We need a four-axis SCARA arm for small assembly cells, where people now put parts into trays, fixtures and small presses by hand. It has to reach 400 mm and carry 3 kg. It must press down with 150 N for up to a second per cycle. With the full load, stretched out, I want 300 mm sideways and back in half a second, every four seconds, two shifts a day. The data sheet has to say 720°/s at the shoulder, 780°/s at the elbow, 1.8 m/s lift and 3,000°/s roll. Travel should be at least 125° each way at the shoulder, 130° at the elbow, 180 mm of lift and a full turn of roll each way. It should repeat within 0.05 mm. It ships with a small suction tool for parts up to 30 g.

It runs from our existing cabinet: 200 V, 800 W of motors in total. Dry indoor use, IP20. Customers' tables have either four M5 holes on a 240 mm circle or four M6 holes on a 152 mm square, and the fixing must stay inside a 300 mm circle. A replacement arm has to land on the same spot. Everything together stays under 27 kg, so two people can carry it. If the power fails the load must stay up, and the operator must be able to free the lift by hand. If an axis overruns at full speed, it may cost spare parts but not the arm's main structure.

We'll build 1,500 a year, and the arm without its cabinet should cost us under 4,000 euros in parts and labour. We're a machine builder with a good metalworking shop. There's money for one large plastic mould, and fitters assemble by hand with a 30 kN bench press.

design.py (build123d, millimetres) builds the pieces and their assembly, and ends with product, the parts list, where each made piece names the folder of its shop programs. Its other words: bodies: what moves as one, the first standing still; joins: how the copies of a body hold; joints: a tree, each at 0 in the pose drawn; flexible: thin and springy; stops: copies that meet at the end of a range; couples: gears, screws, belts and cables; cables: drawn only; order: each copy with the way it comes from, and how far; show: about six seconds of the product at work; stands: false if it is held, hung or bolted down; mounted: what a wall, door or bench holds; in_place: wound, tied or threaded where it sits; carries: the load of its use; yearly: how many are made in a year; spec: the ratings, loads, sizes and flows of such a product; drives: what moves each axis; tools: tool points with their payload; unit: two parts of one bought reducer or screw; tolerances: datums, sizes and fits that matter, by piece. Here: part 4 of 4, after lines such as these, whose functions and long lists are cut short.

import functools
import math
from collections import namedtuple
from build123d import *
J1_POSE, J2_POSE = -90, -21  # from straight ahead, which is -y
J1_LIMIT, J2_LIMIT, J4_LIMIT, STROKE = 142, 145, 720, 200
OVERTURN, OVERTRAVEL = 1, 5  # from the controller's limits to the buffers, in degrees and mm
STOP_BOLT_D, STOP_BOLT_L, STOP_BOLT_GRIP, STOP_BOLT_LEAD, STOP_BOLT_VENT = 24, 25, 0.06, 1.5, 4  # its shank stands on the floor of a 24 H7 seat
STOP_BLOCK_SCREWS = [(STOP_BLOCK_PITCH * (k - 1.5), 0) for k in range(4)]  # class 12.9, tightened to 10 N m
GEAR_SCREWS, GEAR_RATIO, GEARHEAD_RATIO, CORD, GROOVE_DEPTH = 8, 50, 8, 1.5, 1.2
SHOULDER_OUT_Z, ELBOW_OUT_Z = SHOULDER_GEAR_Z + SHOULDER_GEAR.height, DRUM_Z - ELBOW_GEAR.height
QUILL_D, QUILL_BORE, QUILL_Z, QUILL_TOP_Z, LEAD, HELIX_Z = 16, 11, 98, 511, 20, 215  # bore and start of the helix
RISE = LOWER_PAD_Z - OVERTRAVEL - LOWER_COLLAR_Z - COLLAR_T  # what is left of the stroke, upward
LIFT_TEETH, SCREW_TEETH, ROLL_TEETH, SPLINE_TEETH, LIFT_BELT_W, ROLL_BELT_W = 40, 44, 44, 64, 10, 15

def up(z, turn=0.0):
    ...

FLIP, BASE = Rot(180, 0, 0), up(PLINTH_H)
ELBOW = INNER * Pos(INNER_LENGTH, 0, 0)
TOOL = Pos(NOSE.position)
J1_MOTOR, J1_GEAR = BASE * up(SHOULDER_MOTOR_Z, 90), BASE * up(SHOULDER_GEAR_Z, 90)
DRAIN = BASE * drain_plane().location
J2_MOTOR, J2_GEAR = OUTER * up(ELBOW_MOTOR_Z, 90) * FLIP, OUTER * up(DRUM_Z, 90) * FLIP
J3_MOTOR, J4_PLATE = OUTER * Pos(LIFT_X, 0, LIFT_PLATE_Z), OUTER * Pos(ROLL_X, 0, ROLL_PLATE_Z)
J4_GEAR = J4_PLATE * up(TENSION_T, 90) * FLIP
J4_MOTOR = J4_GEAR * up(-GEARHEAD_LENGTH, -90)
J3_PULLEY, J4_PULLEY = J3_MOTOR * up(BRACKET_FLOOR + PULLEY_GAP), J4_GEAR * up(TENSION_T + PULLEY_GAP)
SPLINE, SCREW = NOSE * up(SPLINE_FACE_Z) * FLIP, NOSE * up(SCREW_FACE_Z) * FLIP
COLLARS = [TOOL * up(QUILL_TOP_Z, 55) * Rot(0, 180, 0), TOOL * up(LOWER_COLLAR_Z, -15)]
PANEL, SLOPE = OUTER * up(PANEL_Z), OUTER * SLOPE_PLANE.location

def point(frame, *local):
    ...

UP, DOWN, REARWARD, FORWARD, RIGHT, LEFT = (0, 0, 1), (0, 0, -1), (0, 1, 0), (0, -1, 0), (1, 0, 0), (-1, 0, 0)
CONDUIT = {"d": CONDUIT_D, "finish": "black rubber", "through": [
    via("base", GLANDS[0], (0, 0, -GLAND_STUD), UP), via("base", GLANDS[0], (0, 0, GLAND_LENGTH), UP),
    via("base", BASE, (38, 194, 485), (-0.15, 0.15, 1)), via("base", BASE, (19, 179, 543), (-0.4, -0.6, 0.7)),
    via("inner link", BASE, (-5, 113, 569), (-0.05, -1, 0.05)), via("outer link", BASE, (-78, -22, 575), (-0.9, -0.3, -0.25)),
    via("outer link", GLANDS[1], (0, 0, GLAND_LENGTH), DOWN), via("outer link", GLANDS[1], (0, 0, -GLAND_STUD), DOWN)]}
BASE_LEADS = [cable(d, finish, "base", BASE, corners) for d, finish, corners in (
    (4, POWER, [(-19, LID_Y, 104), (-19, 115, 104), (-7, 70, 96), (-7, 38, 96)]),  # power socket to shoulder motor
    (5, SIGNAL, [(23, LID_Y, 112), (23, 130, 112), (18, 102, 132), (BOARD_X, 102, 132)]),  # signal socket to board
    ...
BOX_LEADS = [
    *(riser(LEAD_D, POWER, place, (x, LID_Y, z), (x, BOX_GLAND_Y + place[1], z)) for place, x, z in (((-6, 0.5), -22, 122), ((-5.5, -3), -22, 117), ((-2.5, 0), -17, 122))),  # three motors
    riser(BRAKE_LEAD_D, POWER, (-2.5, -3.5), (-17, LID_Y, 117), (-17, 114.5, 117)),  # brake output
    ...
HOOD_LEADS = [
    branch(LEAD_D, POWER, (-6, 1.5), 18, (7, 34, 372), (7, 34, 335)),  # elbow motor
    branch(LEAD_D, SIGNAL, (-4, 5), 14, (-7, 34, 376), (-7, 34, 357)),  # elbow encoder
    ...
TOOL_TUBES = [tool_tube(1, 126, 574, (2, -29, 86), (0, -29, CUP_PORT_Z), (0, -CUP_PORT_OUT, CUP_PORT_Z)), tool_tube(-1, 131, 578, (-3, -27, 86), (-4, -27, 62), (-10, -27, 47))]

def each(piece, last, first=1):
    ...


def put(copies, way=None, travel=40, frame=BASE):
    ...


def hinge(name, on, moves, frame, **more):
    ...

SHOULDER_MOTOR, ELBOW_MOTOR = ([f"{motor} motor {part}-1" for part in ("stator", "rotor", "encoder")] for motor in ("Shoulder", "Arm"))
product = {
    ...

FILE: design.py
    "joins": [  # every screw of the drives, links and quill is set with medium thread locker; the reducers' M5, M6 and M8 take 8, 13 and 30 N m
        *[[c, "Plinth-1", "press"] for c in each("Foot dowel", 2)], *[[c, "Mounting plate-1", "press"] for c in each("Foot dowel", 4, 3)], ["Adapter dowel-1", "Shoulder circular spline-1", "press"],
        ["Reducer dowel-1", "Shoulder flexspline-1", "press"], ["Reducer dowel-2", "Elbow flexspline-1", "press"], ["Reducer dowel-3", "Elbow circular spline-1", "press"],
        ["Stop bolt-1", "Inner link-1", "press"],
        # Self-clinching parts, into whose undercuts the sheet flows, are drawn with plain shanks
        *[[c, "Cable box-1", "press"] for c in (*each("Standoff", 4), *each("Cover nut", 6, 5))],
        *[[c, "Connector panel-1", "press"] for c in (*each("Cover nut", 4), *each("Roof nut", 2), "Earth stud-1")], *[[c, "Service panel-1", "press"] for c in each("Hood nut", 4)],
        ["Lip seal-1", "Shoulder adapter-1", "press"], ["Lip seal-2", "Elbow adapter-1", "press"],  # sold 0.2 over their bore, drawn as fitted
        ["Stop pad-1", "Stop plate-1", "glue"], ["Stop pad-2", "Outer frame-1", "glue"],
        *[[c, "Quill-1", "clamp"] for c in (*each("Stop collar", 2), "Tool body-1")], *[[c, "Lift bracket-1", "clamp"] for c in each("Cable clip", 2)],
        ["Motor plug-1", "Pillar-1", "clamp"], ["Motor plug-2", "Pillar-2", "clamp"],
        ["Suction cup-1", "Cup holder-1", "press"],  # stretched over the barb
        ["Blanking plug-1", "Air union-6", "press"], ["Blanking plug-2", "Air union-7", "press"],  # held by the unions' collets
    ],
    "joints": [  # within these ranges the controller also keeps the folded arm away from the cable box, and the tool above the table
        hinge("J1 shoulder", "base", "inner link", BASE * up(SHOULDER_OUT_Z - 10), range=[-J1_LIMIT - J1_POSE, J1_LIMIT - J1_POSE]),
        hinge("J2 elbow", "inner link", "outer link", ELBOW * up(ELBOW_OUT_Z + 10), range=[-J2_LIMIT - J2_POSE, J2_LIMIT - J2_POSE]),
        hinge("J4 roll", "outer link", "spline nut", SPLINE * up(20), range=[-J4_LIMIT, J4_LIMIT]),
        {**hinge("J3 lift", "spline nut", "quill", SPLINE * up(20), range=[RISE - STROKE, RISE]), "type": "slide"},
        hinge("shoulder rotor", "base", "shoulder rotor", J1_MOTOR),
        hinge("elbow rotor", "outer link", "elbow rotor", J2_MOTOR),
        hinge("ball nut", "outer link", "ball nut", SCREW * up(20)),
        hinge("lift rotor", "outer link", "lift rotor", J3_MOTOR),
        hinge("roll pulley", "outer link", "roll pulley", J4_GEAR),
        hinge("roll rotor", "outer link", "roll rotor", J4_MOTOR),
    ],
    "stops": [{"joint": "J3 lift", "at": RISE - STROKE - OVERTRAVEL, "between": ["Stop collar-1", "Stop pad-1"]},
              {"joint": "J3 lift", "at": RISE + OVERTRAVEL, "between": ["Stop collar-2", "Stop pad-2"]}],
    "couples": [
        {"follows": "shoulder rotor", "drive": "J1 shoulder", "ratio": -GEAR_RATIO, "between": ["Shoulder wave generator-1", "Shoulder flexspline-1"], "unit": True},
        {"follows": "elbow rotor", "drive": "J2 elbow", "ratio": GEAR_RATIO, "between": ["Elbow wave generator-1", "Elbow flexspline-1"], "unit": True},
        # The ball nut also turns once with each turn of J4, so that the quill keeps its height; a couple takes one drive
        {"follows": "ball nut", "drive": "J3 lift", "ratio": -360 / LEAD, "between": ["Ball nut-1", "Quill-1"], "unit": True},
        {"follows": "lift rotor", "drive": "ball nut", "ratio": SCREW_TEETH / LIFT_TEETH, "between": ["Lift motor pulley-1", "Ball nut pulley-1"], "belt": "Lift belt-1"},
        {"follows": "roll pulley", "drive": "J4 roll", "ratio": SPLINE_TEETH / ROLL_TEETH, "between": ["Roll motor pulley-1", "Spline nut pulley-1"], "belt": "Roll belt-1"},
        {"follows": "roll rotor", "drive": "roll pulley", "ratio": GEARHEAD_RATIO, "between": ["Gearhead sun-1", "Gearhead output-1"], "unit": True},
    ],
    "drives": [  # motor torque x ratio x efficiency: 0.75 for strain waves, 0.9 for the others; the current is limited to what the reducers and the roll belt (190 N) bear; with the suction tool the controller caps J1 and J2 at 70% of these speeds
        {"joint": "J1 shoulder", "by": SHOULDER_MOTOR[:2], "rated": 47, "peak": 127, "speed": 720},
        {"joint": "J2 elbow", "by": ELBOW_MOTOR[:2], "rated": 24, "peak": 56, "speed": 780},
        {"joint": "J3 lift", "by": ["Lift motor stator-1", "Lift motor rotor-1"], "rated": 99, "peak": 295, "speed": 1800, "brake": True, "with": "J4 roll"},
        {"joint": "J4 roll", "by": ["Roll motor stator-1", "Roll motor rotor-1"], "rated": 3.3, "peak": 5.8, "speed": 3000},
    ],
    "tools": [{"on": "Quill-1", "at": list(point(TOOL, 0, 0, QUILL_Z)), "payload_kg": 3}],
    # Rails, all from the controller's cabinet, whose two-channel stop circuit brakes the motors, then cuts the amplifiers and the brake output:
    #   200 V three-phase, one amplifier a motor, by the power socket: J1 2.6 A (7 peak) on 0.75 mm2 cores; J2 1.5 A (4.5 peak), J3 and J4 1.1 A (3.3 peak) on 0.5 mm2
    #   24 V 0.5 A brake output for the 0.21 A coil, through a blocking diode, by the power socket and the conduit; its return is never switched
    #   24 V 0.5 A release supply, fused ahead of the stop circuit, live after a stop and backed by a battery module beside the cabinet, by a pole and a core of its own to the release button, which feeds the coil
    #   5 V 0.6 A for four encoders, by the signal socket and the battery board, each with a serial pair to its amplifier
    #   6 V 0.4 mA encoder backup, from the battery pack through the board's fuses and diodes
    #   24 V 1 A user lines, from the signal socket to the user socket
    #   earth, from the power socket to the stud, and from there to the base and through the conduit to the outer frame; the sheet covers are bonded through bare faces at their screws
    # Three air lines come from valves and an ejector outside the arm: vacuum for the cup, a spare to the tool, and a plugged one on the hood.
    # J1's leads stay in the base; those of J2, J3, J4 and the brake run in the conduit and branch under the hood.
    # Leads are drawn without most of their plugs and the 100 mm service loops behind each cover
    "cables": [CONDUIT, *BASE_LEADS, *BOX_LEADS, *HOOD_LEADS, *TOOL_TUBES],
    "order": [
        put("Mounting plate-1"), put(each("Foot dowel", 4, 3), UP), put("Plinth-1", UP), put(each("Foot dowel", 2), UP),
        {"group": "column", "steps": [put("Base-1"), put("Bottom plate-1", DOWN), put(each("Bottom screw", 4), DOWN)]},
        put("@column", UP), put(each("Foot bolt", 4), UP, 275),
        put("Stop block-1", REARWARD), put(each("Stop block screw", len(STOP_BLOCK_SCREWS)), REARWARD), put(each("Shoulder buffer", 2), UP), put(each("Shoulder buffer screw", 2), REARWARD),
        {"group": "shoulder reducer", "steps": [put(["Shoulder circular spline-1", "Shoulder flexspline-1"]), put("Adapter dowel-1", DOWN), put("Reducer dowel-1", UP)]},
        {"group": "shoulder drive", "steps": [
            put("Shoulder adapter-1"), put("Drain plug-1", UP, 40, DRAIN), put("Lip seal-1", DOWN), put(SHOULDER_MOTOR, DOWN), put(each("Arm motor screw", 4), DOWN, 120),
            put("Shoulder wave generator-1", UP), put("Shaft screw-1", UP), put("Shoulder flange O-ring-1", UP), put("@shoulder reducer", UP)]},
        put("@shoulder drive", UP, 140), put(each("Shoulder flange screw", 8), UP, 60), put("Shoulder output O-ring-1", UP),
        {"group": "inner link", "steps": [
            put("Inner link-1"), put("Stop bolt-1", DOWN, 60), put(each("Elbow buffer", 2), UP), put(each("Elbow buffer screw", 2), UP)]},
        # The shoulder's oil is metered in before the breather is fitted
        put("@inner link", UP, 70), put(each("Shoulder output screw", 8), UP), put("Breather-1", UP), put("Joint cap-1", UP), put(each("Cap screw", 4), UP),
        {"group": "elbow drive", "steps": [
            put("Elbow adapter-1"), put("Lip seal-2", UP), put(ELBOW_MOTOR, UP), put(each("Arm motor screw", 8, 5), UP, 120), put("Elbow wave generator-1", DOWN), put("Shaft screw-2", DOWN)]},
        {"group": "roll drive", "steps": [
            put("Tension plate-1"), put(["Gearhead case-1", "Gearhead sun-1", "Gearhead output-1"], UP), put(each("Wrist motor screw", 2), UP),
            put(["Roll motor stator-1", "Roll motor rotor-1", "Roll motor encoder-1"], UP), put(each("Wrist motor screw", 4, 3), UP, 80),
            put("Roll motor pulley-1", DOWN), put("Pulley set screw-2", RIGHT, 50, J4_PULLEY)]},
        {"group": "lift drive", "steps": [
            put("Lift bracket-1"), put("Lift motor pulley-1", RIGHT, 50, J3_MOTOR),
            put(["Lift motor stator-1", "Lift motor rotor-1", "Lift motor encoder-1"], DOWN, 50), put(each("Lift motor screw", 2), DOWN, 80),
            put("Pulley set screw-1", RIGHT, 40, J3_MOTOR), put(["Brake-1", "Brake disc-1"], UP), put(each("Brake screw", 2), UP), put("Brake set screw-1", RIGHT, 40, J3_MOTOR),
            put(each("Cable clip", 2), RIGHT, 15, J3_MOTOR)]},
        {"group": "elbow reducer", "steps": [put(["Elbow circular spline-1", "Elbow flexspline-1"]), put("Reducer dowel-3", UP), put("Reducer dowel-2", DOWN)]},

        {"group": "outer link", "steps": [
            put("Outer frame-1"), put(["Stop pad-2", "Elbow flange O-ring-1"], DOWN),
            put("@elbow reducer", DOWN), put(each("Elbow flange screw", 8), DOWN), put("Elbow output O-ring-1", DOWN),
            put("Adapter O-ring-1", UP), put("@elbow drive", UP, 100), put(each("Adapter screw", 4), UP, 120), put("Ring terminal-4", UP), put("Earth screw-2", UP),
            put(["Spline nut ring-1", "Spline nut-1"], UP, 70), put(each("Ring screw", 6), UP), put("Spline nut pulley-1", UP), put(each("Roll pulley screw", 6), UP),
            # The endless belts come in slack, one through the carrier's window and one round the lift motor's pulley; each is listed where it is drawn tight
            put("Nut carrier-1", UP, 70), put(each("Carrier screw", 4), UP, 70),
            put("@roll drive", UP, 90), {"put": ["Roll belt-1"], "in_place": "wound"}, put(each("Tension washer", 8, 5), UP, 110), put(each("Tension screw", 8, 5), UP, 120),
            put(["Ball nut ring-1", "Ball nut-1"], UP), put([*each("Ball ring screw", 3), *each("Stop post", 3)], UP), put("Ball nut pulley-1", UP), put(each("Lift pulley screw", 6), UP),
            put("@lift drive", UP, 160), {"put": ["Lift belt-1"], "in_place": "wound"}, put(each("Tension washer", 4), UP, 90), put(each("Tension screw", 4), UP, 100),
            put("Stop plate-1", UP), put(each("Stop plate screw", 3), UP), put("Stop pad-1", UP),
            put("Quill-1", DOWN, 320),  # it pushes out the nuts' transfer sleeves while the ball nut is turned
            # Each collar is pushed past its groove, and drawn back over the ring once that is sprung in
            put("Stop collar-1", UP), put("Stop collar-2", DOWN), {"put": each("Collar ring", 2), "in_place": "opened"},
            put("Collar screw-1", FORWARD, 40, COLLARS[0]), put("Collar screw-2", FORWARD, 40, COLLARS[1])]},
        put("@outer link", UP, 70), put(each("Elbow output screw", 8), DOWN), put("Joint cap-2", DOWN), put(each("Cap screw", 8, 5), DOWN),
        {"group": "tool", "steps": [put("Tool body-1"), put("Cup holder-1", DOWN), put("Suction cup-1", DOWN)]},
        {"put": ["@tool"], "path": [[0, 0, -24], [0, -60, 0]]}, put("Tool set screw-1", REARWARD), put("Tool screw-1", FORWARD),
        put(each("Pillar", 2), UP, 120), put(each("Motor plug", 2), UP, 50),
        {"group": "service panel", "steps": [
            put("Service panel-1"), put(each("Hood nut", 2), DOWN, 15), put(each("Hood nut", 4, 3), DOWN, 15, SLOPE),
            put([*each("Air union", 7, 4), "Air elbow-1", "User socket-1", "Brake release button-1"], UP), put([*each("Union nut", 9, 4), "User socket nut-1"], DOWN),
            put(each("Blanking plug", 2), UP), put("Spiral gland-2", UP, 40, SLOPE), put("Gland nut-2", DOWN, 40, SLOPE)]},
        put("@service panel", UP, 150), put(each("Panel foot screw", 2), UP, 150), put(each("Pillar screw", 2), UP),
        {"group": "cable box", "steps": [
            put("Cable box-1"), put(each("Standoff", 4), RIGHT), put(each("Cover nut", 6, 5), RIGHT, 15), {"put": ["Battery board-1"], "path": [[-15, 0, 0], [0, 100, 0]]},
            put(each("Board screw", 4), LEFT, 100), put("Spiral gland-1", UP), {"put": ["Gland nut-1"], "path": [[0, 0, -15], [0, 70, 0]]}]},
        put("@cable box", REARWARD), put(each("Box screw", 4), REARWARD, 110), put("Ring terminal-3", REARWARD, 110), put("Earth screw-1", REARWARD, 110),
        {"group": "connector panel", "steps": [
            put("Connector panel-1"), put("Earth stud-1", REARWARD), put(each("Cover nut", 2), LEFT, 15), put(each("Cover nut", 4, 3), RIGHT, 15), put(each("Roof nut", 2), DOWN, 15),
            put(["Power socket-1", "Signal socket-1", *each("Air union", 3)], REARWARD), put(["Power socket nut-1", "Socket nut-1", *each("Union nut", 3)], FORWARD),
            put("Ring terminal-1", FORWARD), put("Ring terminal-2", FORWARD), put("Ring terminal-5", FORWARD), put("Earth nut-1", FORWARD)]},
        put("@connector panel", REARWARD), put(each("Cover screw", 2), RIGHT), put(each("Cover screw", 4, 3), LEFT), put(each("Roof screw", 2), UP),
        {"group": "battery cover", "steps": [put("Battery cover-1"), put("Battery pack-1", RIGHT), put(each("Battery screw", 2), LEFT)]},
        put("@battery cover", LEFT), put(each("Cover screw", 6, 5), LEFT),
        put("Hood-1", UP, 270), put(each("Hood screw", 2), UP), put(each("Hood screw", 4, 3), UP, 40, SLOPE),
    ],
    "show": [
        {"move": {"J3 lift": 75}, "seconds": 0.5},
        {"move": {"J1 shoulder": 185, "J2 elbow": -25, "J4 roll": -160}, "seconds": 1.5},
        {"move": {"J3 lift": -5}, "seconds": 0.5},
        {"move": {"J3 lift": 75}, "seconds": 0.5},
        {"move": {"J1 shoulder": 130, "J2 elbow": -60, "J4 roll": 110}, "seconds": 1},
        {"move": {"J3 lift": -5}, "seconds": 0.5},
        {"move": {"J3 lift": 75}, "seconds": 0.5},
        {"move": {"J1 shoulder": 0, "J2 elbow": 0, "J4 roll": 0}, "seconds": 1.2},
        {"move": {"J3 lift": 0}, "seconds": 0.5},
    ],
    "tolerances": {"Stop bolt": {"features": [{"at": [(STOP_BOLT_D + STOP_BOLT_GRIP) / 2, 0, STOP_BOLT_L / 2], "size": "h7"}]}},
    "stands": False,
    "mounted": ["Mounting plate-1"],
    "carries": [{"on": ["Tool body-1"], "newtons": 30}],
    "spec": {"grams": 24500, "volts": 200, "watts": 800, "ip": 20,
             "loads": [{"on": "Tool body-1", "newtons": 150, "way": UP}]},
}
